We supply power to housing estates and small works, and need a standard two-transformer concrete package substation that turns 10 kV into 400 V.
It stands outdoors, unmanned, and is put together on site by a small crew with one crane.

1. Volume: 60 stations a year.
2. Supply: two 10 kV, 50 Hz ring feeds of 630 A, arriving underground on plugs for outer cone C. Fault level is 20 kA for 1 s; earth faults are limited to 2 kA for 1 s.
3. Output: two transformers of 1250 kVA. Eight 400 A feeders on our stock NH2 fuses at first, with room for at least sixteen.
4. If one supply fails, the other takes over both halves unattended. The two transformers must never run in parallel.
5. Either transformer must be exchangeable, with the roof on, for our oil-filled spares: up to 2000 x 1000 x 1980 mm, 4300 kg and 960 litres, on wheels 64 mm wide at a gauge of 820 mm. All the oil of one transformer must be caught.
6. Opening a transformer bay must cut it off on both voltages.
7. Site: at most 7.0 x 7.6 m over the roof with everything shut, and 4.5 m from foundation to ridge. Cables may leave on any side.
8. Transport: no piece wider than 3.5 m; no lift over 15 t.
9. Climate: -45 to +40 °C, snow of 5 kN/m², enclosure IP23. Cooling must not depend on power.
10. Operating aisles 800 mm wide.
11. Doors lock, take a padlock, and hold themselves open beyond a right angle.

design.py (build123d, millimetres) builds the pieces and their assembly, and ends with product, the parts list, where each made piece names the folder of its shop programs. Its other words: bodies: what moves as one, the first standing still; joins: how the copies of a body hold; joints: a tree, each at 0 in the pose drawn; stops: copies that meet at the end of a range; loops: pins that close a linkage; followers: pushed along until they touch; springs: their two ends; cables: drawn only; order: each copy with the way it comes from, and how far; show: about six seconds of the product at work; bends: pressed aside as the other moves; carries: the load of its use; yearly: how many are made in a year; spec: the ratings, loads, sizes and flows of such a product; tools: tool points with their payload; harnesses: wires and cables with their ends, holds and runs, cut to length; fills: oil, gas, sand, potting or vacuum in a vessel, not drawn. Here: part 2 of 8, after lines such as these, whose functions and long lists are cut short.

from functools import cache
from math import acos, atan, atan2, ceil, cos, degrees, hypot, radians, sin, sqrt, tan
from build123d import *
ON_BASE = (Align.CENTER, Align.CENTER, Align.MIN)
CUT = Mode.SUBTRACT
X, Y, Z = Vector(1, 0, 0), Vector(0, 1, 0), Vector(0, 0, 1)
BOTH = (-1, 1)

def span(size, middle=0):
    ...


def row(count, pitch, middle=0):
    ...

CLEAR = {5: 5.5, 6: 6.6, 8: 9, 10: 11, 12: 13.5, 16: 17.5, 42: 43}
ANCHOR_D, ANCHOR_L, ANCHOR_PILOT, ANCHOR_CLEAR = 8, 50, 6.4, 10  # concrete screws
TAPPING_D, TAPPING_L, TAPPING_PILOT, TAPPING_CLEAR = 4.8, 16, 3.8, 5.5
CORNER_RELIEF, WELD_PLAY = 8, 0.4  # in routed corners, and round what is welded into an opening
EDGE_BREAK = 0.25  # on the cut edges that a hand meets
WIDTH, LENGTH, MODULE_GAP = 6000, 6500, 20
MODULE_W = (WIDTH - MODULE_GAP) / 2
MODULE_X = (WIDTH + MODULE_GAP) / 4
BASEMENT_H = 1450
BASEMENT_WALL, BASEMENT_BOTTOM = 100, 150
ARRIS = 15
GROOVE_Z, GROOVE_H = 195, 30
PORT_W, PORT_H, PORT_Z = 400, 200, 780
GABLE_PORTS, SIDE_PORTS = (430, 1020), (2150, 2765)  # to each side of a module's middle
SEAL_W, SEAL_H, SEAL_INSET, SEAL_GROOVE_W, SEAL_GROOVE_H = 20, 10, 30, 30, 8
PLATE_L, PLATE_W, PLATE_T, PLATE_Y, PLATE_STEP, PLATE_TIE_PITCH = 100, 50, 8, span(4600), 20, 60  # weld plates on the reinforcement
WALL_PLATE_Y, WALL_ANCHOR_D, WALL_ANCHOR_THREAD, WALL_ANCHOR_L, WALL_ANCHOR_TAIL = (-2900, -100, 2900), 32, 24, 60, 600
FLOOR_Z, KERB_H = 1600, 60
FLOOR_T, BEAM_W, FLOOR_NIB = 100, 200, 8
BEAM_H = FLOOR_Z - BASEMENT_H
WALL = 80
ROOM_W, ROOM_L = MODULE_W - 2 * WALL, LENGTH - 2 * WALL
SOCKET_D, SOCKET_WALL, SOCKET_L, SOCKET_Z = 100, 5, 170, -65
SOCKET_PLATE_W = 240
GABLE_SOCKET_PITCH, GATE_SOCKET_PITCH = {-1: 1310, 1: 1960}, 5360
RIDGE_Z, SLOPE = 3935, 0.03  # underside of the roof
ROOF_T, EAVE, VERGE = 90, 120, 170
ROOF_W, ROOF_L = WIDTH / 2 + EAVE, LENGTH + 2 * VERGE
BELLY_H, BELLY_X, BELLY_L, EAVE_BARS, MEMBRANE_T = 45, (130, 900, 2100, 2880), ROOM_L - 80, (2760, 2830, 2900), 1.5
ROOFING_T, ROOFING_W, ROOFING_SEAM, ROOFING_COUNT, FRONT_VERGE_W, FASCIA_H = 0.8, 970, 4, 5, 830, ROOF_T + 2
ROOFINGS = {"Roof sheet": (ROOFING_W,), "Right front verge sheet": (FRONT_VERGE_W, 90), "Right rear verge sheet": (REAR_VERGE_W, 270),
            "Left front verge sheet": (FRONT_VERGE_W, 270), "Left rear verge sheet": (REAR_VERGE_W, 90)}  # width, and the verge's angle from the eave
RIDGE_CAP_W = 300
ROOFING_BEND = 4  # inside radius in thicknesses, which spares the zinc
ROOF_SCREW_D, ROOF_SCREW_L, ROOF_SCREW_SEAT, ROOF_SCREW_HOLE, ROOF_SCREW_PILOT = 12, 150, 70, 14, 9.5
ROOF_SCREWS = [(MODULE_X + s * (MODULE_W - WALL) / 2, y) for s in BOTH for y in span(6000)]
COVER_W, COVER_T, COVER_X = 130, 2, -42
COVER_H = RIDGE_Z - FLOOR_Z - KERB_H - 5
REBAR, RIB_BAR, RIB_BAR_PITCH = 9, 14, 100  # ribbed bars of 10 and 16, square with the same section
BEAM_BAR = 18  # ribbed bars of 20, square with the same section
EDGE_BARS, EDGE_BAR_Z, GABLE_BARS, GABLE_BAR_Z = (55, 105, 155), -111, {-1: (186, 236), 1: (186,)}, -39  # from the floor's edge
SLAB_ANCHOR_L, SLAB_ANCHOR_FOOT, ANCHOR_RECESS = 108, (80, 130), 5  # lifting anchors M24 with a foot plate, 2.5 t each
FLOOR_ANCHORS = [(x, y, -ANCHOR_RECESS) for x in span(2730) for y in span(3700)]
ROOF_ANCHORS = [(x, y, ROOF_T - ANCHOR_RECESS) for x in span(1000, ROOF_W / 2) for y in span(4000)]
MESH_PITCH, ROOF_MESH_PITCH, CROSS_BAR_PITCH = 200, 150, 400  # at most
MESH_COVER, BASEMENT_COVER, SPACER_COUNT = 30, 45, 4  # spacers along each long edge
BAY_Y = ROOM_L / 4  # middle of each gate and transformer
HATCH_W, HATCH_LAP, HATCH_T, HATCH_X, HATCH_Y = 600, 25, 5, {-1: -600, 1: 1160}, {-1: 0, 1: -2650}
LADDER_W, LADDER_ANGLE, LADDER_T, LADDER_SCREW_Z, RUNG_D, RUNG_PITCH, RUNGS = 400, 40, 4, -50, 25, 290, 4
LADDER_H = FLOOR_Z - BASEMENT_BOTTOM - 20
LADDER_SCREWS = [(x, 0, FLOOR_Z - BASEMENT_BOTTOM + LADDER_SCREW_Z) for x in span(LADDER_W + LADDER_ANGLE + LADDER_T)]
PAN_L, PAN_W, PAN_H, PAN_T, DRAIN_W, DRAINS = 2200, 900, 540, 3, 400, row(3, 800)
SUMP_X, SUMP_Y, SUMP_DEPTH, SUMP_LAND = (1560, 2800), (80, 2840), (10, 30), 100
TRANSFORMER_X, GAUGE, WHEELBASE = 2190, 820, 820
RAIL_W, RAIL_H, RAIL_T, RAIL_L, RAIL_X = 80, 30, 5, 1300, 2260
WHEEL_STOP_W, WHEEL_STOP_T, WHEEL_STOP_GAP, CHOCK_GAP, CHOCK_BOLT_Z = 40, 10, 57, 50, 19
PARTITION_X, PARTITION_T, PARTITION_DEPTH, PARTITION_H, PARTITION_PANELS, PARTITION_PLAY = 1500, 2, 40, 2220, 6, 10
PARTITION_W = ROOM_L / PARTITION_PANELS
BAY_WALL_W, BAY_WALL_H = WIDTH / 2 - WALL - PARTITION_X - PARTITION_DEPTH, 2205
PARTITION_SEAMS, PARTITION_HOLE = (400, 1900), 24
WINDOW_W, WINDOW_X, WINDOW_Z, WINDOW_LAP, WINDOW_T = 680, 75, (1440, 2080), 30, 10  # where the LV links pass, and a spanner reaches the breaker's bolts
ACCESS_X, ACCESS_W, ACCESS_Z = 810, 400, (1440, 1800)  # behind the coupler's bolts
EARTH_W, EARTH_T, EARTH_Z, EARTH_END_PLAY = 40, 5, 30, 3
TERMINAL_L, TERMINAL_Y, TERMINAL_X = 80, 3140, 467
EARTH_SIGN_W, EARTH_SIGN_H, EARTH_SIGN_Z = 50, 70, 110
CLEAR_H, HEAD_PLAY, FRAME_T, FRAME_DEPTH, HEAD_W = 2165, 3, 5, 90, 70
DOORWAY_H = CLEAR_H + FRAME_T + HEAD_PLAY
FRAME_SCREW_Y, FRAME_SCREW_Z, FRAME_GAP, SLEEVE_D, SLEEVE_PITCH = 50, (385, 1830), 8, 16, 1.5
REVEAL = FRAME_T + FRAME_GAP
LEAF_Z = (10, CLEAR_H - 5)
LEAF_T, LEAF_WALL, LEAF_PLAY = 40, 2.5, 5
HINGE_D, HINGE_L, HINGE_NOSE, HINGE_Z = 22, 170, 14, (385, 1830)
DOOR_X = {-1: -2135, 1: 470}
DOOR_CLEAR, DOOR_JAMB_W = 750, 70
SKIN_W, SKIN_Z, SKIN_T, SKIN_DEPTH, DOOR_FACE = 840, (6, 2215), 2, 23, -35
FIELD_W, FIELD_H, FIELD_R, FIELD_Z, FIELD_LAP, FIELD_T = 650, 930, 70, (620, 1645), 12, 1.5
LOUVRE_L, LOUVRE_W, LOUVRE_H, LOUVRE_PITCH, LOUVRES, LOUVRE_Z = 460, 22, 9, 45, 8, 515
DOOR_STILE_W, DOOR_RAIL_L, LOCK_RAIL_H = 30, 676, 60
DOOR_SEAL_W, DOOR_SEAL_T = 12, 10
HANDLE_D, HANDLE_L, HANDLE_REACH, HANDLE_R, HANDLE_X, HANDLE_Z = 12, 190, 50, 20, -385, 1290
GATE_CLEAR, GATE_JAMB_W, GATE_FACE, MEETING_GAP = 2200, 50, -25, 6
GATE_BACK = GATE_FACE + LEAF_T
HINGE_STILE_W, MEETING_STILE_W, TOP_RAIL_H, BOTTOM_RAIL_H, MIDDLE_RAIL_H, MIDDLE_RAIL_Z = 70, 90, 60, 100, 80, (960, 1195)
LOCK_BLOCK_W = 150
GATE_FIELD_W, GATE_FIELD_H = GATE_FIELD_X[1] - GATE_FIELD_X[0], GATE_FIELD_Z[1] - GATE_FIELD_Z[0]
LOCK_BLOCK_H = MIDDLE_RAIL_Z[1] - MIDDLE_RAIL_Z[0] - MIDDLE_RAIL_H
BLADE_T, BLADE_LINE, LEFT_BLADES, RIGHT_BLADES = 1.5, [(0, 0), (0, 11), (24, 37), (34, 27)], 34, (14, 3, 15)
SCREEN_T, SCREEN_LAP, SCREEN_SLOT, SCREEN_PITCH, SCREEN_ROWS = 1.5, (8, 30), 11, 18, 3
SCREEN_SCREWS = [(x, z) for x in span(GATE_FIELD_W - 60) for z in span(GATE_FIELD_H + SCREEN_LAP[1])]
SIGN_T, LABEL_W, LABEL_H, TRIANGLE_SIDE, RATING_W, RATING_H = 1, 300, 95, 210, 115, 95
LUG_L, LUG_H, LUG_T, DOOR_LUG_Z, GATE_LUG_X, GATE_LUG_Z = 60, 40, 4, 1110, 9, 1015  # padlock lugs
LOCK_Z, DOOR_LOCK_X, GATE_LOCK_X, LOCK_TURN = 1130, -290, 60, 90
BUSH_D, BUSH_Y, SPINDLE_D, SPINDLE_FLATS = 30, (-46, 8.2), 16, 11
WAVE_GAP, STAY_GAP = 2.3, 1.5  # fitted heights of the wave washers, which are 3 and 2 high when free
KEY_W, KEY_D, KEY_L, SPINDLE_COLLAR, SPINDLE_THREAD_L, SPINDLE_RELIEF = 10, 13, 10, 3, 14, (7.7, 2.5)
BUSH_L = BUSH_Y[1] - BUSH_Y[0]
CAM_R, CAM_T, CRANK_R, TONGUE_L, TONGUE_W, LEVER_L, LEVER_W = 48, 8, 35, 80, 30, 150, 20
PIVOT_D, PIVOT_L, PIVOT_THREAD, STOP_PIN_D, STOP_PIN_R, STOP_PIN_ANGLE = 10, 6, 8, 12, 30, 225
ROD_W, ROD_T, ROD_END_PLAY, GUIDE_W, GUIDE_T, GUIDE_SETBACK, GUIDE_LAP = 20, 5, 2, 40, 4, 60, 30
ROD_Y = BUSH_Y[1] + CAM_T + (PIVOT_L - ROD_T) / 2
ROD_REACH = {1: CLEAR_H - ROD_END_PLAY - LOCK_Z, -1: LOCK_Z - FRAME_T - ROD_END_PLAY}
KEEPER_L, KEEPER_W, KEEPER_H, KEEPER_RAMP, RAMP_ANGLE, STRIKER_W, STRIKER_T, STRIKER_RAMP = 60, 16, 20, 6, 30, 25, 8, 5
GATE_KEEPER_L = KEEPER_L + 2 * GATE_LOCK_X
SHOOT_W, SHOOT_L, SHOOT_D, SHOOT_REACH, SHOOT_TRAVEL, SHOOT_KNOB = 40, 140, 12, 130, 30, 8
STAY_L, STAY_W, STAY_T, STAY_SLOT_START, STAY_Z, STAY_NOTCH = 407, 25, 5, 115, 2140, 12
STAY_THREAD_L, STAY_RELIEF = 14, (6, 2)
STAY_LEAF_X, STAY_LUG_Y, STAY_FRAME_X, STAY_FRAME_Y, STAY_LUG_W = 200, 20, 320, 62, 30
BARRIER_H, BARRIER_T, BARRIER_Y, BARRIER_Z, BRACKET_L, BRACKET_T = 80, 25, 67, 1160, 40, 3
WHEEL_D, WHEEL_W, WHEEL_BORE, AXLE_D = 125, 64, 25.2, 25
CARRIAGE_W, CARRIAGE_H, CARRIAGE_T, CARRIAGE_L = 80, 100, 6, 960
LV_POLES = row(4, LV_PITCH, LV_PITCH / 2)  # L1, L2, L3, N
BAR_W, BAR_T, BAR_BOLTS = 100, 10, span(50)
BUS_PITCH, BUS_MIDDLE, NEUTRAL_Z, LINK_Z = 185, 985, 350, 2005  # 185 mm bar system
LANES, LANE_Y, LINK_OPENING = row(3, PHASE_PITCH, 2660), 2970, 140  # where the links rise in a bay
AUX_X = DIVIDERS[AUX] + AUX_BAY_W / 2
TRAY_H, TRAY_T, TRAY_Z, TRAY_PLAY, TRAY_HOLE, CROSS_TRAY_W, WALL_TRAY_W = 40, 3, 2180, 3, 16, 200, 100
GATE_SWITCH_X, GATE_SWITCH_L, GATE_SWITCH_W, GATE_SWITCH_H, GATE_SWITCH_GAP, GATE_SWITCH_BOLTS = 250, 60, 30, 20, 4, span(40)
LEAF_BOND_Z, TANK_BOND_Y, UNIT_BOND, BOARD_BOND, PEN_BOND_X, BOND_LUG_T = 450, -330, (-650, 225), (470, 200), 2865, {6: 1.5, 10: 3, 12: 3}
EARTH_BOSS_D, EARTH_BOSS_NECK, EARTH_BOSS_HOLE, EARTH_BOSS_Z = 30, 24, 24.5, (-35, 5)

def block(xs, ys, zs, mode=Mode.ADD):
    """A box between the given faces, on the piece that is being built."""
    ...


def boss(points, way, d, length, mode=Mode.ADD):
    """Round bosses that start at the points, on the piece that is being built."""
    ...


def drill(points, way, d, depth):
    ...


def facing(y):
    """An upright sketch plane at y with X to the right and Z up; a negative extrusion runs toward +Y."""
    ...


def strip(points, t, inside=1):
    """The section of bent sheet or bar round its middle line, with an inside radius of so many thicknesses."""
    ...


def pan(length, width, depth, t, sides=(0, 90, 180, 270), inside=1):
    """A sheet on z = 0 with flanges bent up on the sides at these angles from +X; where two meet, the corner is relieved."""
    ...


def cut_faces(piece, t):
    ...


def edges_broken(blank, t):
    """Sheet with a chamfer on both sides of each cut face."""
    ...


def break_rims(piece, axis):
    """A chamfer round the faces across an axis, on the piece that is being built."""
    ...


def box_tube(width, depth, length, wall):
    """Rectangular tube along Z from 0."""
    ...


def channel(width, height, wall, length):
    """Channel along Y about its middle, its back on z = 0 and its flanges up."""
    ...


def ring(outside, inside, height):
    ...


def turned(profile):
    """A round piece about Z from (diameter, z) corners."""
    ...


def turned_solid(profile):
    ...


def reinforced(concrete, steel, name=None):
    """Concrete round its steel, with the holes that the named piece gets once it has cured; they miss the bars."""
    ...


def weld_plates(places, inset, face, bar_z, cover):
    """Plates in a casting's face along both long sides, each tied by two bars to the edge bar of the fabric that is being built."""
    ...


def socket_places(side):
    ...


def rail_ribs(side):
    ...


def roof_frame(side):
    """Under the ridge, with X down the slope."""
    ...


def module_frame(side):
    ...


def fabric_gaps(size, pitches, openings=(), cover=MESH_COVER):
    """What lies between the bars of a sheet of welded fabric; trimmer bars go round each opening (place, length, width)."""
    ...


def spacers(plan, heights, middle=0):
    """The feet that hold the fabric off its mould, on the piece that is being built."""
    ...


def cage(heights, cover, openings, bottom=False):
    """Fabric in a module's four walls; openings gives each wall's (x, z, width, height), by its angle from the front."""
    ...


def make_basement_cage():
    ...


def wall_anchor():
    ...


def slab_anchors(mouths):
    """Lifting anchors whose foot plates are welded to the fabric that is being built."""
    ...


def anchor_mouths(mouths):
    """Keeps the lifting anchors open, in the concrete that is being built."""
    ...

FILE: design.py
def lifting_socket():
    with BuildPart() as socket:
        add(ring(SOCKET_D, SOCKET_D - 2 * SOCKET_WALL, SOCKET_L))
        block(span(SOCKET_D + 4), span(SOCKET_PLATE_W), (SOCKET_L, SOCKET_L + PLATE_T))
    return socket.part


def wall_anchors(side):
    """The mouths of the lifting anchors, just under the walls' sloping top."""
    return [(x, y, RIDGE_Z - FLOOR_Z - SLOPE * (MODULE_X + side * x) - ANCHOR_RECESS) for x in span(MODULE_W - WALL) for y in WALL_PLATE_Y]


@cache
def wall_cage(side):
    """With six plates that are welded to the floor's, and over them six lifting anchors M24, one of which carries the pier between the gates."""
    eave = RIDGE_Z - FLOOR_Z - SLOPE * WIDTH / 2
    gates = [(y, DOORWAY_H / 2, GATE_CLEAR + 2 * REVEAL, DOORWAY_H) for y in span(2 * BAY_Y) if side > 0]
    openings = {0: [(DOOR_X[side] - side * MODULE_X, DOORWAY_H / 2, DOOR_CLEAR + 2 * REVEAL, DOORWAY_H)],
                180 - 90 * side: gates + [(y, eave, ROOF_SCREW_D, 2 * (ROOF_SCREW_L - ROOF_SCREW_SEAT)) for _, y in ROOF_SCREWS[:2]],
                180 + 90 * side: [(-side * AUX_X, TRAY_Z + TRAY_H / 2, CROSS_TRAY_W + 2 * TRAY_PLAY, TRAY_H + 2 * TRAY_PLAY)]}
    fabric = cage((KERB_H, eave), MESH_COVER, openings)
    with BuildPart() as piece:
        add(fabric)
        weld_plates(WALL_PLATE_Y, WALL, KERB_H, KERB_H + MESH_COVER + REBAR / 2, MESH_COVER)
        with Locations(*wall_anchors(side)):
            add(wall_anchor())
    return piece.part


def make_mv_wall_cage():
    return wall_cage(-1)


def make_transformer_wall_cage():
    return wall_cage(1)


@cache
def floor_mesh(side):
    """In the bottom of the slab, with two hooked bars in each rib. The lifting sockets are welded into its edge bars, and end in anchor plates.
    Three hooked bars low in each long beam carry the floor between its gable sockets, and bars high in the gables carry these beams.
    The bare floor is craned by four anchors in its face, which leaves it uncracked."""
    size, low = (MODULE_W - 2 * MESH_COVER, LENGTH - 2 * MESH_COVER), MESH_COVER - FLOOR_T
    openings = [(module_frame(side).inverse() * at, length, width) for at, length, width in FLOOR_OPENINGS[side]]
    with BuildPart() as piece:
        block(*map(span, size), (low, low + REBAR))
        spacers(size, (-BEAM_H, low))
        for y in [bar for rib in rail_ribs(side) for bar in span(RIB_BAR_PITCH, rib)]:
            block(span(size[0]), span(RIB_BAR, y), (MESH_COVER - BEAM_H, low))
            block(span(size[0] - 2 * REBAR), span(RIB_BAR, y), (MESH_COVER - BEAM_H + RIB_BAR, low), CUT)
        extrude(Pos(0, 0, low - 1) * fabric_gaps(size, (CROSS_BAR_PITCH, MESH_PITCH), openings), amount=REBAR + 2, mode=CUT)
        for x in [end * (MODULE_W / 2 - inset) for end in BOTH for inset in EDGE_BARS]:
            block(span(BEAM_BAR, x), span(size[1]), span(BEAM_BAR, EDGE_BAR_Z))
            for y in span(size[1] - BEAM_BAR):
                block(span(BEAM_BAR, x), span(BEAM_BAR, y), (EDGE_BAR_Z, -MESH_COVER))
        for y in [end * (LENGTH / 2 - inset) for end in BOTH for inset in GABLE_BARS[side]]:
            block(span(size[0]), span(BEAM_BAR, y), span(BEAM_BAR, GABLE_BAR_Z))
            for x in span(size[0] - BEAM_BAR):
                block(span(BEAM_BAR, x), span(BEAM_BAR, y), (EDGE_BAR_Z, GABLE_BAR_Z))
        for y in span(GATE_SOCKET_PITCH) if side > 0 else ():  # a saddle joins the bars under each of these sockets
            block((MODULE_W / 2 - SOCKET_L, size[0] / 2), span(SOCKET_D, y), span(BEAM_BAR, EDGE_BAR_Z))
        slab_anchors(FLOOR_ANCHORS)
        weld_plates(PLATE_Y, BASEMENT_WALL + PLATE_STEP, -BEAM_H, low + REBAR / 2, MESH_COVER)
        weld_plates(WALL_PLATE_Y, WALL, KERB_H, low + REBAR / 2, MESH_COVER)
        with Locations(*socket_places(side)):
            Cylinder(SOCKET_D / 2 - 1, SOCKET_L, align=ON_BASE, mode=CUT)
            add(lifting_socket())
    return piece.part


def make_mv_floor_mesh():
    return floor_mesh(-1)


def make_transformer_floor_mesh():
    return floor_mesh(1)


def belly_line(lift):
    return [(x, lift - drop) for x, drop in zip(BELLY_X, (0, BELLY_H, BELLY_H, 0))]


@cache
def make_roof_mesh():
    """It follows the slab's belly; three bars along the eave carry the slab's edge across the gates, 7 kN m under snow.
    Four anchors, a fifth of the length from its ends, lift the slab uncracked."""
    size, middle, top = (ROOF_W - 3 * MESH_COVER, ROOF_L - 3 * MESH_COVER), ROOF_W / 2, MESH_COVER + REBAR
    holes = [(Pos(x - middle, y), ROOF_SCREW_HOLE, ROOF_SCREW_HOLE) for x, y in ROOF_SCREWS[:2]]
    with BuildPart() as piece:
        block(span(size[0], middle), span(size[1]), (MESH_COVER, top))
        block(BELLY_X[::3], span(BELLY_L - 2 * MESH_COVER), (MESH_COVER, top), CUT)
        with BuildSketch(Plane.XZ):
            Polygon(*belly_line(MESH_COVER), *reversed(belly_line(top)), align=None)
        extrude(amount=BELLY_L / 2 - MESH_COVER, both=True)
        spacers(size, (MESH_COVER, ROOF_T), middle)  # the slab is cast face down
        extrude(Pos(middle, 0, -BELLY_H) * fabric_gaps(size, (CROSS_BAR_PITCH, ROOF_MESH_PITCH), holes), amount=BELLY_H + top + 1, mode=CUT)
        with Locations(*[(x, 0, MESH_COVER + 3) for x in EAVE_BARS]):
            Box(RIB_BAR, BELLY_L, RIB_BAR)
        slab_anchors(ROOF_ANCHORS)
    return piece.part


def basement_tub():
    with BuildPart() as piece:
        Box(MODULE_W, LENGTH, BASEMENT_H, align=ON_BASE)
        chamfer(piece.edges().filter_by(Axis.Z), ARRIS)
        block(span(MODULE_W - 2 * BASEMENT_WALL), span(LENGTH - 2 * BASEMENT_WALL), (BASEMENT_BOTTOM, BASEMENT_H), CUT)
        for plane, width, ports in ((Plane.XZ, MODULE_W, GABLE_PORTS), (Plane.YZ, LENGTH, SIDE_PORTS)):
            with BuildSketch(plane):
                with Locations(*[(s * u, PORT_Z) for s in BOTH for u in ports]):
                    Rectangle(PORT_W, PORT_H)  # cable openings, which also take the slings
                with Locations(*[(u, GROOVE_Z) for u in span(width)]):
                    RegularPolygon(GROOVE_H / 2, 4)
            extrude(amount=LENGTH, both=True, mode=CUT)
        with BuildSketch(Plane.XY.offset(BASEMENT_H)):
            add(seal_outline(SEAL_GROOVE_W))
        extrude(amount=-SEAL_GROOVE_H, mode=CUT)
    return piece.part


def make_basement():
    return reinforced(basement_tub(), make_basement_cage(), "Basement")


def seal_outline(width):
    with BuildSketch() as band:
        Rectangle(MODULE_W - 2 * SEAL_INSET + width, LENGTH - 2 * SEAL_INSET + width)
        Rectangle(MODULE_W - 2 * SEAL_INSET - width, LENGTH - 2 * SEAL_INSET - width, mode=CUT)
    return band.sketch


def make_base_seal():
    with BuildPart() as piece:
        extrude(seal_outline(SEAL_W), amount=SEAL_H)
    return piece.part


def oil_funnel(ys, drain_y):
    """A sunk field beside or between a transformer's rails, which falls from all sides to its drain over the pan"""
    with BuildPart(mode=Mode.PRIVATE) as hollow:
        with BuildSketch(Plane((sum(SUMP_X) / 2 - MODULE_X, sum(ys) / 2, -SUMP_DEPTH[0]))):
            Rectangle(SUMP_X[1] - SUMP_X[0], abs(ys[1] - ys[0]))
        with BuildSketch(Plane((TRANSFORMER_X - MODULE_X, drain_y, -SUMP_DEPTH[1]))):
            Rectangle(DRAIN_W - 10, DRAIN_W - 10)
        loft(ruled=True)
        block([x - MODULE_X for x in SUMP_X], ys, (-SUMP_DEPTH[0], 0))
    return hollow.part


def floor_slab(side):
    """A slab with an edge beam below and a kerb above; z = 0 is the floor."""
    middle = side * MODULE_X
    with BuildPart() as piece:
        block((side * MODULE_W / 2, -side * (MODULE_W / 2 + FLOOR_NIB)), span(LENGTH), (-BEAM_H, KERB_H))
        block(span(ROOM_W), span(ROOM_L), (0, KERB_H), CUT)
        block(span(MODULE_W - 2 * BEAM_W), span(LENGTH - 2 * BEAM_W), (-BEAM_H, -FLOOR_T), CUT)
        for y in rail_ribs(side):
            block(span(MODULE_W - 2 * BEAM_W), span(BEAM_W, y), (-BEAM_H, -FLOOR_T))
            block(span(RAIL_L, RAIL_X - middle), span(RAIL_W, y), (-RAIL_T, 0), CUT)
        for end in BOTH if side > 0 else ():
            block(span(LINK_OPENING + WALL, LANES[1] - middle), span(LINK_OPENING + WALL, end * LANE_Y), (0, KERB_H))  # keeps oil from the cables
            edges = [SUMP_Y[0], *[y for rail in span(GAUGE, BAY_Y) for y in span(SUMP_LAND, rail)], SUMP_Y[1]]
            for near, far, drain in zip(edges[::2], edges[1::2], DRAINS):
                add(oil_funnel((end * near, end * far), end * (BAY_Y + drain)), mode=CUT)
        doorways(side)
        block(span(HATCH_W + 2 * HATCH_LAP, HATCH_X[side] - middle), span(HATCH_W + 2 * HATCH_LAP, HATCH_Y[side]), (-HATCH_T, 0), CUT)
        for at, length, width in FLOOR_OPENINGS[side]:
            with Locations(module_frame(side).inverse() * at):
                Box(length, width, 2 * BEAM_H, mode=CUT)
        with Locations(*socket_places(side)):
            Cylinder(SOCKET_D / 2, SOCKET_L, align=ON_BASE, mode=CUT)
        anchor_mouths(FLOOR_ANCHORS)
    return piece.part


def doorways(side):
    """Cuts the openings of a module's door and gates."""
    height = (0, DOORWAY_H)
    block(span(DOOR_CLEAR + 2 * REVEAL, DOOR_X[side] - side * MODULE_X), (-LENGTH / 2, -ROOM_L / 2), height, CUT)
    if side > 0:
        for y in span(2 * BAY_Y):
            block((ROOM_W / 2, MODULE_W / 2), span(GATE_CLEAR + 2 * REVEAL, y), height, CUT)


def wall_ring(side):
    """Four walls cast as one, which stand on the kerb; z = 0 is the floor."""
    roof = module_frame(side).inverse() * roof_frame(side)
    with BuildPart() as piece:
        with BuildSketch(Plane.XY.offset(KERB_H)):
            Rectangle(MODULE_W, LENGTH)
            Rectangle(ROOM_W, ROOM_L, mode=CUT)
        extrude(amount=RIDGE_Z - FLOOR_Z)
        split(bisect_by=Plane(roof), keep=Keep.BOTTOM)
        anchor_mouths(wall_anchors(side))
        doorways(side)
        block((-side * ROOM_W / 2, -side * MODULE_W / 2), span(CROSS_TRAY_W + 2 * TRAY_PLAY, AUX_X), (TRAY_Z, TRAY_Z + TRAY_H + TRAY_PLAY), CUT)
    return piece.part


def make_mv_floor():
    return reinforced(floor_slab(-1), floor_mesh(-1), "MV floor")


def make_transformer_floor():
    return reinforced(floor_slab(1), floor_mesh(1), "Transformer floor")


def make_mv_walls():
    return reinforced(wall_ring(-1), wall_cage(-1), "MV walls")


def make_transformer_walls():
    return reinforced(wall_ring(1), wall_cage(1), "Transformer walls")


def make_roof_slab():
    with BuildPart() as piece:
        block((MODULE_GAP / 2, ROOF_W - ROOFING_T), span(ROOF_L - 2 * ROOFING_T - ROOFING_SEAM), (0, ROOF_T))
        chamfer(piece.edges().group_by(Axis.Z)[-1], 3)
        with BuildSketch(Plane.XZ):
            Polygon(*belly_line(0), align=None)
        extrude(amount=BELLY_L / 2, both=True)  # 135 deep at mid-span
        with Locations(*[(x, y, ROOF_T) for x, y in ROOF_SCREWS]):
            CounterBoreHole(ROOF_SCREW_HOLE / 2, 20, ROOF_T - ROOF_SCREW_SEAT)
        anchor_mouths(ROOF_ANCHORS)
        add(make_roof_mesh(), mode=CUT)
    return piece.part


def make_roof_membrane():
    """One sheet over both slabs and the joint between them, under the roofing; z = 0 on the slabs' ridge"""
    line = [(x, -SLOPE * abs(x)) for x in row(3, ROOF_W - 2 * ROOFING_SEAM)]
    with BuildPart() as piece:
        with BuildSketch(Plane.XZ):
            Polygon(*line, *[(x, z + MEMBRANE_T) for x, z in reversed(line)], align=None)
        extrude(amount=ROOF_L / 2 - 2 * ROOFING_SEAM, both=True)
    return piece.part


def roofing_blank(kind):
    """A roof sheet, face down, with the eave's fascia at +X."""
    width, *verge = ROOFINGS[kind]
    return pan(ROOF_W - ROOFING_SEAM, width - ROOFING_SEAM, FASCIA_H, ROOFING_T, (0, *verge), ROOFING_BEND)


def make_roof_sheet():
    return edges_broken(roofing_blank("Roof sheet"), ROOFING_T)


def make_right_front_verge_sheet():
    return edges_broken(roofing_blank("Right front verge sheet"), ROOFING_T)


def make_right_rear_verge_sheet():
    return edges_broken(roofing_blank("Right rear verge sheet"), ROOFING_T)


def make_left_front_verge_sheet():
    return edges_broken(roofing_blank("Left front verge sheet"), ROOFING_T)


def make_left_rear_verge_sheet():
    return edges_broken(roofing_blank("Left rear verge sheet"), ROOFING_T)


def ridge_cap_blank():
    with BuildPart() as piece:
        section = strip([(x, -SLOPE * abs(x)) for x in row(3, RIDGE_CAP_W / 2)], ROOFING_T)
        extrude(Plane.XZ * section, amount=ROOF_L / 4 - ROOFING_SEAM / 2, both=True)
    return piece.part


def make_ridge_cap():
    return edges_broken(ridge_cap_blank(), ROOFING_T)


def joint_cover_blank():
    with BuildPart() as piece:
        Box(COVER_W, COVER_T, COVER_H, align=ON_BASE)
    return piece.part


def make_joint_cover():
    return edges_broken(joint_cover_blank(), COVER_T)


def make_hatch_lid():
    width, grip_l, grip_w, grip_pitch = HATCH_W + 2 * HATCH_LAP - 6, 110, 30, 440
    with BuildPart() as piece:
        with BuildSketch():
            RectangleRounded(width, width, 10)
            with Locations(*[(0, y) for y in span(grip_pitch)]):
                SlotOverall(grip_l, grip_w, mode=CUT)
        extrude(amount=HATCH_T)
    return piece.part


def make_ladder():
    """Two angles with their backs on y = 0, and round rungs between them."""
    with BuildPart() as piece:
        for side in BOTH:
            block((side * LADDER_W / 2, side * (LADDER_W / 2 + LADDER_ANGLE)), (0, LADDER_T), (0, LADDER_H))
            block((side * LADDER_W / 2, side * (LADDER_W / 2 + LADDER_T)), (0, LADDER_ANGLE), (0, LADDER_H))
        boss([(-LADDER_W / 2, LADDER_ANGLE / 2, (k + 1) * RUNG_PITCH) for k in range(RUNGS)], X, RUNG_D, LADDER_W)
        drill(LADDER_SCREWS, Y, ANCHOR_CLEAR, LADDER_T)
    return piece.part


def make_oil_pan():
    with BuildPart() as piece:
        left, right = span(PAN_W - PAN_T)
        extrude(Plane.XZ * strip([(left, PAN_H), (left, PAN_T / 2), (right, PAN_T / 2), (right, PAN_H)], PAN_T), amount=PAN_L / 2, both=True)
    return piece.part


def make_oil_pan_end():
    with BuildPart() as piece:
        Box(PAN_W + 12, PAN_T, PAN_H + 60, align=ON_BASE)
        drill([(x, -PAN_T / 2, PAN_H + 20) for x in span(PAN_W - 200)], Y, 40, PAN_T)  # for the slings
    return piece.part


def make_transformer_rail():
    """Along Y with the transformer's middle at the origin and the gate toward -Y."""
    with BuildPart() as piece:
        with Locations((0, TRANSFORMER_X - RAIL_X)):
            add(channel(RAIL_W, RAIL_H, RAIL_T, RAIL_L))
        for side, d in zip(BOTH, (CLEAR[12], 12)):  # M12 in the far flange
            drill([(side * RAIL_W / 2, -WHEELBASE / 2 - CHOCK_GAP, CHOCK_BOLT_Z)], -side * X, d, RAIL_T)
    return piece.part


def make_wheel_stop():
    """A bar across both rails."""
    with BuildPart() as piece:
        Box(GAUGE + RAIL_W, WHEEL_STOP_W, WHEEL_STOP_T, align=ON_BASE)
    return piece.part


def partition(width, height, *holes, foot=0):
    """A flanged panel that stands on z = 0, its face at y = 0 and its flanges toward -Y; holes are those of its left and right flange."""
    with BuildPart() as piece:
        with Locations(Pos(0, 0, height / 2) * Rot(X=90)):
            add(pan(width, height, PARTITION_DEPTH, PARTITION_T))
        drill([(foot, -PARTITION_HOLE, 0)], Z, ANCHOR_CLEAR, PARTITION_T)
        for side, d in zip(BOTH, holes):
            drill([(side * width / 2, -PARTITION_HOLE, z) for z in PARTITION_SEAMS], -side * X, d, PARTITION_T)
            if d == ANCHOR_CLEAR:  # the earth strip passes along the wall
                block(span(4 * EARTH_T, side * width / 2), (-PARTITION_DEPTH, 0), (0, KERB_H), CUT)
    return piece.part


def make_partition_panel():
    return partition(PARTITION_W, PARTITION_H, TAPPING_CLEAR, TAPPING_PILOT)


def make_front_partition_panel():
    return partition(PARTITION_W, PARTITION_H, ANCHOR_CLEAR, TAPPING_PILOT)


def make_rear_partition_panel():
    """It ends short of the wall, which takes up the room's tolerance; the cable bar braces it."""
    return partition(PARTITION_W - PARTITION_PLAY, PARTITION_H, TAPPING_CLEAR, foot=PARTITION_PLAY / 2)


def make_bay_partition():
    with BuildPart() as piece:
        add(partition(BAY_WALL_W, BAY_WALL_H, ANCHOR_CLEAR, ANCHOR_CLEAR, foot=-BAY_WALL_W / 3))
        block(span(2 * (WALL_TRAY_W + TRAY_PLAY), BAY_WALL_W / 2), (-PARTITION_DEPTH, 0), (TRAY_Z - TRAY_PLAY, BAY_WALL_H), CUT)
    return piece.part


def access_screws():
    return [(ACCESS_X - PARTITION_W / 2, z + side * WINDOW_LAP / 2) for side, z in zip(BOTH, ACCESS_Z)]


def make_tray_partition_panel():
    with BuildPart() as piece:
        add(make_partition_panel())
        block(span(CROSS_TRAY_W + 2 * TRAY_PLAY, AUX_X - PARTITION_W / 2), (-PARTITION_DEPTH, 0), (TRAY_Z, PARTITION_H), CUT)
        block(span(ACCESS_W, ACCESS_X - PARTITION_W / 2), (-PARTITION_T, 0), ACCESS_Z, CUT)
        drill([(x, 0, z) for x, z in access_screws()], -Y, TAPPING_PILOT, PARTITION_T)
    return piece.part


def make_access_plate():
    with BuildPart() as piece:
        with BuildSketch(Plane.XZ):
            with Locations((ACCESS_X - PARTITION_W / 2, sum(ACCESS_Z) / 2)):
                RectangleRounded(ACCESS_W + WINDOW_LAP, ACCESS_Z[1] - ACCESS_Z[0] + 2 * WINDOW_LAP, 5)
            with Locations(*access_screws()):
                Circle(TAPPING_CLEAR / 2, mode=CUT)
        extrude(amount=PARTITION_T)
    return piece.part


def window_screws(z):
    return [(x, z) for x in span(WINDOW_W + WINDOW_LAP, WINDOW_X)]


def make_link_partition_panel():
    with BuildPart() as piece:
        add(make_partition_panel())
        block(span(WINDOW_W, WINDOW_X), (-PARTITION_T, 0), WINDOW_Z, CUT)
        drill([(x, 0, z) for level in WINDOW_Z for x, z in window_screws(level)], -Y, TAPPING_PILOT, PARTITION_T)
    return piece.part


def window_plate(heights, screw_z):
    with BuildPart() as piece:
        block(span(WINDOW_W + 2 * WINDOW_LAP, WINDOW_X), (-WINDOW_T, 0), [z - LINK_Z for z in heights])
        for x in LV_POLES:
            block(span(BAR_W + 1, x), (-WINDOW_T, 0), span(BAR_T), CUT)
            drill([(u, 0, -BAR_T / 2) for u in span(BAR_W + 1 - CORNER_RELIEF, x)], -Y, CORNER_RELIEF, WINDOW_T)
        drill([(x, 0, z - LINK_Z) for x, z in window_screws(screw_z)], -Y, TAPPING_CLEAR, WINDOW_T)
    return piece.part


def make_lower_link_cleat():
    return window_plate((WINDOW_Z[0] - WINDOW_LAP, LINK_Z + BAR_T / 2), WINDOW_Z[0])


def make_upper_link_cleat():
    return window_plate((LINK_Z + BAR_T / 2, WINDOW_Z[1] + WINDOW_LAP), WINDOW_Z[1])


def earth_runs():
    """Each strip of the inner earth loop, by name: its ends along its wall, its screws and its terminal bolts."""
    corner, gate, door = ROOM_L / 2 - EARTH_T, GATE_CLEAR / 2 + FRAME_T, DOOR_CLEAR / 2 + FRAME_T
    across = span(ROOM_W - 2 * EARTH_END_PLAY)
    mv, lv = [[side * MODULE_X - DOOR_X[side] + x for x in across] for side in BOTH]
    return {
        "Side earth strip": (span(2 * corner), span(LENGTH / 3), []),
        "Rear earth strip": (across, span(ROOM_W / 2), []),
        "Corner earth strip": ((mv[0], -door), [], []),
        "MV gable earth strip": ((door, mv[1]), [], [TERMINAL_X]),
        "LV gable earth strip": ((door, lv[1]), [], [TERMINAL_X]),
        "Pier earth strip": (span(2 * (BAY_Y - gate)), [], []),
        "Gate earth strip": ((BAY_Y + gate - TERMINAL_Y, corner - TERMINAL_Y), [], [0]),
    }


def earth_strip(name):
    ends, screws, bolts = earth_runs()[name]
    with BuildPart() as piece:
        block(ends, (0, EARTH_T), span(EARTH_W))
        for x in [*screws, *bolts]:
            drill([(x, 0, 0)], Y, CLEAR[12] if x in bolts else ANCHOR_CLEAR, EARTH_T)
    return piece.part


def make_side_earth_strip():
    return earth_strip("Side earth strip")


def make_rear_earth_strip():
    return earth_strip("Rear earth strip")


def make_corner_earth_strip():
    return earth_strip("Corner earth strip")


def make_mv_gable_earth_strip():
    return earth_strip("MV gable earth strip")


def make_lv_gable_earth_strip():
    return earth_strip("LV gable earth strip")


def make_pier_earth_strip():
    return earth_strip("Pier earth strip")


def make_gate_earth_strip():
    return earth_strip("Gate earth strip")


def make_earth_terminal():
    with BuildPart() as piece:
        block(span(EARTH_W), (-EARTH_T, 0), (EARTH_W / 2 - TERMINAL_L, EARTH_W / 2))
        drill([(0, 0, 0)], -Y, CLEAR[12], EARTH_T)
    return piece.part


def earth_boss_profile():
    low, high = EARTH_BOSS_Z
    return [(EARTH_BOSS_NECK, low), (EARTH_BOSS_NECK, 0), (EARTH_BOSS_D, 0), (EARTH_BOSS_D, high)]


def make_earth_boss():
    """Welded through a sheet whose face is z = 0, and tapped M10 for a lug at either end"""
    return turned([(10, EARTH_BOSS_Z[0]), *earth_boss_profile(), (10, EARTH_BOSS_Z[1])])


def make_earth_sign():
    return sign(EARTH_SIGN_W, EARTH_SIGN_H)


# ---------------------------------------------------------------- Doors and gates


def frame_angle(length, flange, start, end, holes=()):
    """Angle along X from 0 with its flange toward +Z; the mitres flare by start and end at the flange's tip."""
    with BuildPart() as piece:
        with BuildSketch(facing(-FRAME_T)):
            Polygon((0, 0), (length, 0), (length + end, flange), (-start, flange), align=None)
        extrude(amount=-FRAME_DEPTH)
        block((-start, length + end), (0, FRAME_DEPTH), (FRAME_T, flange), CUT)
        for x in holes:
            drill([(x, FRAME_SCREW_Y, 0)], Z, SLEEVE_D, FRAME_T)  # M16 x 1.5
    return piece.part


def make_left_door_jamb():
    return frame_angle(CLEAR_H, DOOR_JAMB_W, 0, HEAD_W, FRAME_SCREW_Z)


def make_right_door_jamb():
    return frame_angle(CLEAR_H, DOOR_JAMB_W, HEAD_W, 0, [CLEAR_H - z for z in FRAME_SCREW_Z])


def make_door_head():
    return frame_angle(DOOR_CLEAR, HEAD_W, DOOR_JAMB_W, DOOR_JAMB_W)


def flat_sill(clear):
    with BuildPart() as piece:
        block((0, clear), (-FRAME_T, FRAME_DEPTH - FRAME_T), (0, FRAME_T))
    return piece.part


def make_door_sill():
    return flat_sill(DOOR_CLEAR)


def make_left_gate_jamb():
    return frame_angle(CLEAR_H, GATE_JAMB_W, 0, HEAD_W, FRAME_SCREW_Z)


def make_right_gate_jamb():
    return frame_angle(CLEAR_H, GATE_JAMB_W, HEAD_W, 0, [CLEAR_H - z for z in FRAME_SCREW_Z])


def make_gate_head():
    with BuildPart() as piece:
        add(frame_angle(GATE_CLEAR, HEAD_W, GATE_JAMB_W, GATE_JAMB_W))
        drill([(GATE_CLEAR / 2 + GATE_SWITCH_X + x, GATE_BACK + GATE_SWITCH_GAP + GATE_SWITCH_W / 2, 0) for x in GATE_SWITCH_BOLTS], Z, 5, FRAME_T)  # M5
    return piece.part


def make_gate_sill():
    """It lies on the floor, and leaves the lifting socket under it free."""
    return flat_sill(GATE_CLEAR)


def door_skin_blank():
    """Its face lies at y = 0, and z = 0 is the floor."""
    with BuildPart() as piece:
        with Locations(Pos(0, 0, sum(SKIN_Z) / 2) * Rot(X=-90)):
            add(pan(SKIN_W, SKIN_Z[1] - SKIN_Z[0], SKIN_DEPTH, SKIN_T))
        with BuildSketch(Plane.XZ):
            with Locations(*[(0, z) for z in FIELD_Z]):
                RectangleRounded(FIELD_W, FIELD_H, FIELD_R)
            with Locations((DOOR_LOCK_X, LOCK_Z)):
                Circle(BUSH_D / 2 + 0.5)
        extrude(amount=-SKIN_T, mode=CUT)
    return piece.part


def make_door_skin():
    return edges_broken(door_skin_blank(), SKIN_T)


def make_door_panel():
    with BuildPart() as piece:
        with BuildSketch():
            RectangleRounded(FIELD_W + 2 * FIELD_LAP, FIELD_H + 2 * FIELD_LAP, FIELD_LAP)
        extrude(amount=FIELD_T)
    return piece.part


def make_louvred_door_panel():
    with BuildPart() as piece:
        Box(FIELD_W + 2 * FIELD_LAP, FIELD_H + 2 * FIELD_LAP, FIELD_T, align=ON_BASE)
        chamfer(piece.edges().filter_by(Plane.XY), EDGE_BREAK)
        for z, mode in ((FIELD_T, Mode.ADD), (0, CUT)):
            with Locations(*[Pos(0, y, z) * Rot(X=90) for y in row(LOUVRES, LOUVRE_PITCH, LOUVRE_Z - FIELD_Z[0])]):
                Wedge(LOUVRE_L, LOUVRE_H, LOUVRE_W, LOUVRE_H, LOUVRE_W, LOUVRE_L - LOUVRE_H, LOUVRE_W, align=(Align.CENTER, Align.MIN, Align.CENTER), mode=mode)
        hoods = piece.faces().filter_by(lambda face: face.center().Z > 2 * FIELD_T and face.normal_at().Z > 0.5).edges()
        chamfer([edge for edge in cut_faces(piece, FIELD_T).edges() if edge.length > LOUVRE_L / 2 or edge in hoods], EDGE_BREAK)
    return piece.part


def leaf_tube(width, length):
    return box_tube(width, LEAF_T, length, LEAF_WALL)


def dressed_tube(width, length):
    """A leaf's tube whose ends a hand can meet."""
    with BuildPart() as piece:
        add(leaf_tube(width, length))
        break_rims(piece, Axis.Z)
    return piece.part


def bonded_stile(width):
    with BuildPart() as piece:
        add(leaf_tube(width, LEAF_Z[1] - LEAF_Z[0]))
        drill([(0, LEAF_T / 2, LEAF_BOND_Z - LEAF_Z[0])], -Y, 6, LEAF_WALL)  # M6 for the earth bond
    return piece.part


def make_door_stile():
    return bonded_stile(DOOR_STILE_W)


def make_door_rail():
    return leaf_tube(DOOR_STILE_W, DOOR_RAIL_L)


def make_door_lock_rail():
    with BuildPart() as piece:
        add(leaf_tube(LOCK_RAIL_H, DOOR_RAIL_L))
        drill([(0, -LEAF_T / 2, DOOR_RAIL_L / 2 + DOOR_LOCK_X)], Y, BUSH_D, LEAF_T)
    return piece.part


def make_door_seal():
    """One band up both jambs and across the head, on which the skin's rim shuts."""
    with BuildPart() as piece:
        with BuildSketch(Plane.XZ):
            with Locations((0, SKIN_Z[0])):
                for side, mode in ((1, Mode.ADD), (-1, CUT)):
                    Rectangle(SKIN_W - 2 * SKIN_T + side * DOOR_SEAL_W, SKIN_Z[1] - SKIN_Z[0] - SKIN_T + side * DOOR_SEAL_W / 2, align=(Align.CENTER, Align.MIN), mode=mode)
        extrude(amount=DOOR_SEAL_T)
    return piece.part


def make_door_handle():
    with BuildPart() as piece:
        with BuildLine() as path:
            low, high = span(HANDLE_L)
            FilletPolyline((0, 0, low), (0, -HANDLE_REACH, low), (0, -HANDLE_REACH, high), (0, 0, high), radius=HANDLE_R)
        with BuildSketch(Plane((0, 0, low), z_dir=-Y)):
            Circle(HANDLE_D / 2)
        sweep(path=path.line)
    return piece.part


def make_gate_hinge_stile():
    return bonded_stile(HINGE_STILE_W)


def make_gate_meeting_stile():
    return dressed_tube(MEETING_STILE_W, LEAF_Z[1] - LEAF_Z[0])


def make_gate_lock_stile():
    with BuildPart() as piece:
        add(make_gate_meeting_stile())
        drill([(GATE_LOCK_X - (MEETING_GAP + MEETING_STILE_W) / 2, -LEAF_T / 2, LOCK_Z - LEAF_Z[0])], Y, BUSH_D, LEAF_T)
    return piece.part


def gate_rail(height, edge):
    """Tapped M6 for the screen, near the edge that the blades adjoin."""
    with BuildPart() as piece:
        add(dressed_tube(height, GATE_FIELD_W))
        drill([(edge * (height - SCREEN_LAP[1]) / 2, LEAF_T / 2, GATE_FIELD_W / 2 + x) for x, z in SCREEN_SCREWS if z > 0], -Y, 6, LEAF_WALL)
    return piece.part


def make_gate_top_rail():
    return gate_rail(TOP_RAIL_H, 1)


def make_gate_bottom_rail():
    return gate_rail(BOTTOM_RAIL_H, -1)


def make_gate_middle_rail():
    return dressed_tube(MIDDLE_RAIL_H, GATE_FIELD_W)


def make_gate_lock_block():
    return leaf_tube(LOCK_BLOCK_W, LOCK_BLOCK_H)


def louvre_blade(length):
    """An inverted V with a drip lip, along X about its middle."""
    with BuildPart() as piece:
        extrude(Plane.YZ * strip(BLADE_LINE, BLADE_T), amount=length / 2, both=True)
    return piece.part


def make_louvre_slat():
    return louvre_blade(GATE_FIELD_W)


def make_short_louvre_slat():
    return louvre_blade(GATE_FIELD_W - LOCK_BLOCK_W)


def gate_screen_blank():
    with BuildPart() as piece:
        with BuildSketch(Plane.XZ):
            Rectangle(GATE_FIELD_W + 2 * SCREEN_LAP[0], GATE_FIELD_H + 2 * SCREEN_LAP[1])
            with GridLocations(SCREEN_PITCH, GATE_FIELD_H / SCREEN_ROWS, int(GATE_FIELD_W / SCREEN_PITCH) - 2, SCREEN_ROWS):
                Rectangle(SCREEN_SLOT, GATE_FIELD_H / SCREEN_ROWS - 20, mode=CUT)
            with Locations(*SCREEN_SCREWS):
                Circle(CLEAR[6] / 2 + 0.5, mode=CUT)
        extrude(amount=-SCREEN_T)
    return piece.part

def make_gate_screen():
    """It is lifted off by its rim; the slots are narrower than a finger."""
    with BuildPart() as piece:
        add(gate_screen_blank())
        break_rims(piece, Axis.Y)
    return piece.part


def sign(width, height):
    with BuildPart() as piece:
        with BuildSketch(Plane.XZ):
            RectangleRounded(width, height, 4)
        extrude(amount=SIGN_T)
    return piece.part


def make_name_plate():
    return edges_broken(sign(LABEL_W, LABEL_H), SIGN_T)


def make_rating_plate():
    return sign(RATING_W, RATING_H)


def warning_sign_blank():
    with BuildPart() as piece:
        with BuildSketch(Plane.XZ) as outline:
            Triangle(a=TRIANGLE_SIDE, b=TRIANGLE_SIDE, c=TRIANGLE_SIDE, align=(Align.CENTER, Align.MIN))
            fillet(outline.vertices(), 10)
        extrude(amount=SIGN_T)
    return piece.part


def make_warning_sign():
    return edges_broken(warning_sign_blank(), SIGN_T)


def make_padlock_lug():
    with BuildPart() as piece:
        with BuildSketch(Plane.YZ) as outline:
            Rectangle(LUG_L, LUG_H, align=(Align.MAX, Align.CENTER))
            fillet(outline.vertices().group_by(Axis.X)[0], 12)
            with Locations((20 - LUG_L, 0)):
                SlotOverall(24, 14, mode=CUT)
        extrude(amount=LUG_T / 2, both=True)
    return piece.part


def hinge_half(d, length, nose, upper):
    """Half of a drop-shaped weld-on hinge, its nose toward +Y; the lower half has the pin."""
    with BuildPart() as piece:
        with BuildSketch():
            Circle(d / 2)
            Polygon((-0.4 * d, 0.3 * d), (0.4 * d, 0.3 * d), (0.14 * d, nose), (-0.14 * d, nose), align=None)
        extrude(amount=length / 2 if upper else -length / 2)
        if upper:
            drill([(0, 0, 0)], Z, d / 2 + 0.1, 0.3 * length + 2)
        else:
            boss([(0, 0, 0)], Z, d / 2, 0.3 * length)
    return piece.part


def make_hinge_pin_half():
    return hinge_half(HINGE_D, HINGE_L, HINGE_NOSE, False)


def make_hinge_socket_half():
    return hinge_half(HINGE_D, HINGE_L, HINGE_NOSE, True)


def make_lock_bush():
    return ring(BUSH_D, SPINDLE_D, BUSH_L)


def spindle_profile():
    """From the thread's tip over the journal and the collar to the key's end."""
    seat, collar, journal = BUSH_L + CAM_T - 0.5, -WAVE_GAP - SPINDLE_COLLAR, SPINDLE_D - 0.1
    tip = seat + SPINDLE_THREAD_L
    return [(8, tip), (10, tip - 1), (10, seat), (journal, seat), (journal, -WAVE_GAP), (BUSH_D, -WAVE_GAP), (BUSH_D, collar), (KEY_D, collar), (KEY_D, collar - KEY_L)]


def make_lock_spindle():
    """Along Z from the bush's outer end: a square for the key, a collar, the journal, flats for the cam and M10."""
    corners, (relief_d, relief_w) = spindle_profile(), SPINDLE_RELIEF
    seat, key = corners[2][1], [z for _, z in corners[-2:]]
    with BuildPart() as piece:
        add(turned_solid(corners))
        with Locations((0, 0, seat)):
            add(ring(SPINDLE_D, relief_d, relief_w), mode=CUT)
        for side in BOTH:
            block(span(SPINDLE_D), (side * SPINDLE_FLATS / 2, side * SPINDLE_D), (BUSH_L, seat), CUT)
            block(span(KEY_D), (side * KEY_W / 2, side * KEY_D), key, CUT)
            block((side * KEY_W / 2, side * KEY_D), span(KEY_D), key, CUT)
    return piece.part


def make_lock_cam():
    """The middle tongue points to -X, the inside release lever to +X; the rods hang on two cranks tapped M8."""
    with BuildSketch() as hole:
        Circle(SPINDLE_D / 2 + 0.05)
        Rectangle(2 * SPINDLE_D, SPINDLE_FLATS + 0.1, mode=Mode.INTERSECT)
    with BuildPart() as piece:
        with BuildSketch():
            Circle(CAM_R)
            SlotCenterPoint((-TONGUE_L / 2, 0), (TONGUE_W / 2 - TONGUE_L, 0), TONGUE_W)
            SlotCenterPoint((LEVER_L / 2, 0), (LEVER_L - LEVER_W / 2, 0), LEVER_W)
            add(hole.sketch, mode=CUT)
            SlotArc(Edge.make_circle(STOP_PIN_R, start_angle=STOP_PIN_ANGLE - LOCK_TURN, end_angle=STOP_PIN_ANGLE), STOP_PIN_D + 0.2, mode=CUT)
            with Locations(*[(0, y) for y in span(2 * CRANK_R)]):
                Circle(PIVOT_THREAD / 2, mode=CUT)
        extrude(amount=CAM_T)
    return piece.part


def make_lock_stop_pin():
    with BuildPart() as piece:
        Cylinder(STOP_PIN_D / 2, BUSH_Y[1] + CAM_T - 0.5, align=ON_BASE)
    return piece.part


def lock_rod(reach):
    with BuildPart() as piece:
        with BuildSketch(Plane.XZ) as outline:
            with Locations((0, -12)):
                Rectangle(ROD_W, reach - CRANK_R + 12, align=(Align.CENTER, Align.MIN))
            fillet(outline.vertices(), 5)
            Circle(PIVOT_D / 2 + 0.1, mode=CUT)
        extrude(amount=-ROD_T)
    return piece.part


def make_upper_lock_rod():
    return lock_rod(ROD_REACH[1])


def make_lower_lock_rod():
    return lock_rod(ROD_REACH[-1])


def rod_guide(width, root):
    with BuildPart() as piece:
        block(span(width), (root, ROD_Y + ROD_T + 8), span(GUIDE_T))
        block(span(ROD_W + 0.6), span(ROD_T + 0.6, ROD_Y + ROD_T / 2), span(GUIDE_T), CUT)
    return piece.part


def make_door_rod_guide():
    """It reaches the side of the stile, whichever way up it lies."""
    return rod_guide(DOOR_RAIL_L + 2 * DOOR_LOCK_X, -GUIDE_LAP)


def make_gate_rod_guide():
    return rod_guide(GUIDE_W, 0)


def keeper(length):
    """The leaf shuts against its face at y = 0; the rods go behind it, and draw the leaf in on its ramp."""
    with BuildPart() as piece:
        with BuildSketch(Plane.YZ):
            Polygon((0, 0), (KEEPER_W, 0), (KEEPER_W, KEEPER_H - KEEPER_RAMP / tan(radians(RAMP_ANGLE))), (KEEPER_W - KEEPER_RAMP, KEEPER_H), (0, KEEPER_H), align=None)
        extrude(amount=length / 2, both=True)
    return piece.part


def make_rod_keeper():
    return keeper(KEEPER_L)


def make_gate_keeper():
    return keeper(GATE_KEEPER_L)


def make_tongue_striker():
    """The tongue comes down on its ramp."""
    low, high = span(KEEPER_L)
    with BuildPart() as piece:
        with BuildSketch(Plane.YZ):
            Polygon((0, low), (STRIKER_T, low), (STRIKER_T, high - STRIKER_RAMP / tan(radians(RAMP_ANGLE))), (STRIKER_T - STRIKER_RAMP, high), (0, high), align=None)
        extrude(amount=STRIKER_W)
    return piece.part


def make_shoot_bolt_case():
    axis = ROD_Y + SHOOT_D / 2
    with BuildPart() as piece:
        block(span(SHOOT_W), (0, 4), span(SHOOT_L))
        block(span(SHOOT_D + 8), (0, axis + SHOOT_D / 2 + 4), span(SHOOT_L))
        drill([(0, axis, -SHOOT_L / 2)], Z, SHOOT_D + 0.1, SHOOT_L)
        block(span(SHOOT_KNOB + 0.2), (axis, 2 * axis), (-SHOOT_TRAVEL - SHOOT_KNOB / 2, SHOOT_KNOB / 2), CUT)
    return piece.part


def make_shoot_bolt():
    axis = ROD_Y + SHOOT_D / 2
    with BuildPart() as piece:
        boss([(0, axis, SHOOT_REACH)], -Z, SHOOT_D, SHOOT_REACH + SHOOT_L / 2 - SHOOT_TRAVEL)
        boss([(0, axis, 0)], Y, SHOOT_KNOB, 35)
    return piece.part


def make_stay():
    """Its eye is on the leaf; the slot's far end meets the frame's pivot when the leaf is open.
    Pushed sideways there, the stay takes the pivot into its notch, and locks the leaf open."""
    with BuildPart() as piece:
        with BuildSketch():
            SlotCenterPoint((STAY_L / 2, 0), (STAY_L, 0), STAY_W)
            with Locations((STAY_L, STAY_NOTCH)):
                Circle(STAY_W / 2)
            SlotCenterPoint(((STAY_L + STAY_SLOT_START) / 2, 0), (STAY_L - 0.1, 0), PIVOT_D + 0.2, mode=CUT)
            with Locations((STAY_L - 0.6, 0)):
                Rectangle(PIVOT_D + 1, STAY_NOTCH + PIVOT_D / 2, align=(Align.CENTER, Align.MIN), mode=CUT)
            Circle(PIVOT_D / 2 + 0.1, mode=CUT)
        extrude(amount=STAY_T)
    return piece.part


def make_stay_lug():
    with BuildPart() as piece:
        block(span(STAY_LUG_W), (-STAY_LUG_Y, STAY_LUG_W / 2), (0, CAM_T))
        drill([(0, 0, 0)], Z, PIVOT_THREAD, CAM_T)
    return piece.part


def stay_post_profile():
    """From the thread's tip over the pin to the welded end."""
    seat = STAY_T + STAY_GAP
    tip = seat + STAY_THREAD_L
    return [(PIVOT_THREAD - 2, tip), (PIVOT_THREAD, tip - 1), (PIVOT_THREAD, seat), (PIVOT_D, seat), (PIVOT_D, 0), (STAY_W, 0), (STAY_W, STAY_Z - CLEAR_H)]


def make_stay_post():
    """A wave washer presses the stay on its face, z = 0, so that the leaf stays where it is put; the nut M8 seats on the pin's end."""
    relief_d, relief_w = STAY_RELIEF
    with BuildPart() as piece:
        add(turned_solid(stay_post_profile()))
        with Locations((0, 0, STAY_T + STAY_GAP)):
            add(ring(PIVOT_D, relief_d, relief_w), mode=CUT)
    return piece.part


def make_barrier_bar():
    with BuildPart() as piece:
        Box(GATE_CLEAR - 10, BARRIER_T, BARRIER_H, align=ON_BASE)
    return piece.part


def make_barrier_bracket():
    with BuildPart() as piece:
        front, back = span(BARRIER_T + 3 * BRACKET_T)
        section = strip([(front, BARRIER_H / 3), (front, -BRACKET_T / 2), (back, -BRACKET_T / 2), (back, BARRIER_H / 3)], BRACKET_T)
        extrude(Plane.YZ * section, amount=BRACKET_L / 2, both=True)
    return piece.part


# ---------------------------------------------------------------- Transformer


def wheel_profile():
    """One side, from the hub's face to the tread."""
    hub = CARRIAGE_W - 2 * CARRIAGE_T - 1
    return [(50, hub / 2), (50, WHEEL_W / 2), (WHEEL_D - 4, WHEEL_W / 2), (WHEEL_D, WHEEL_W / 2 - 2)]


def make_transformer_wheel():
    half = [(WHEEL_BORE, wheel_profile()[0][1]), *wheel_profile()]
    return turned([(d, -z) for d, z in half] + half[::-1])


def make_wheel_axle():
    with BuildPart() as piece:
        Cylinder(AXLE_D / 2, GAUGE + CARRIAGE_W + 12)
    return piece.part
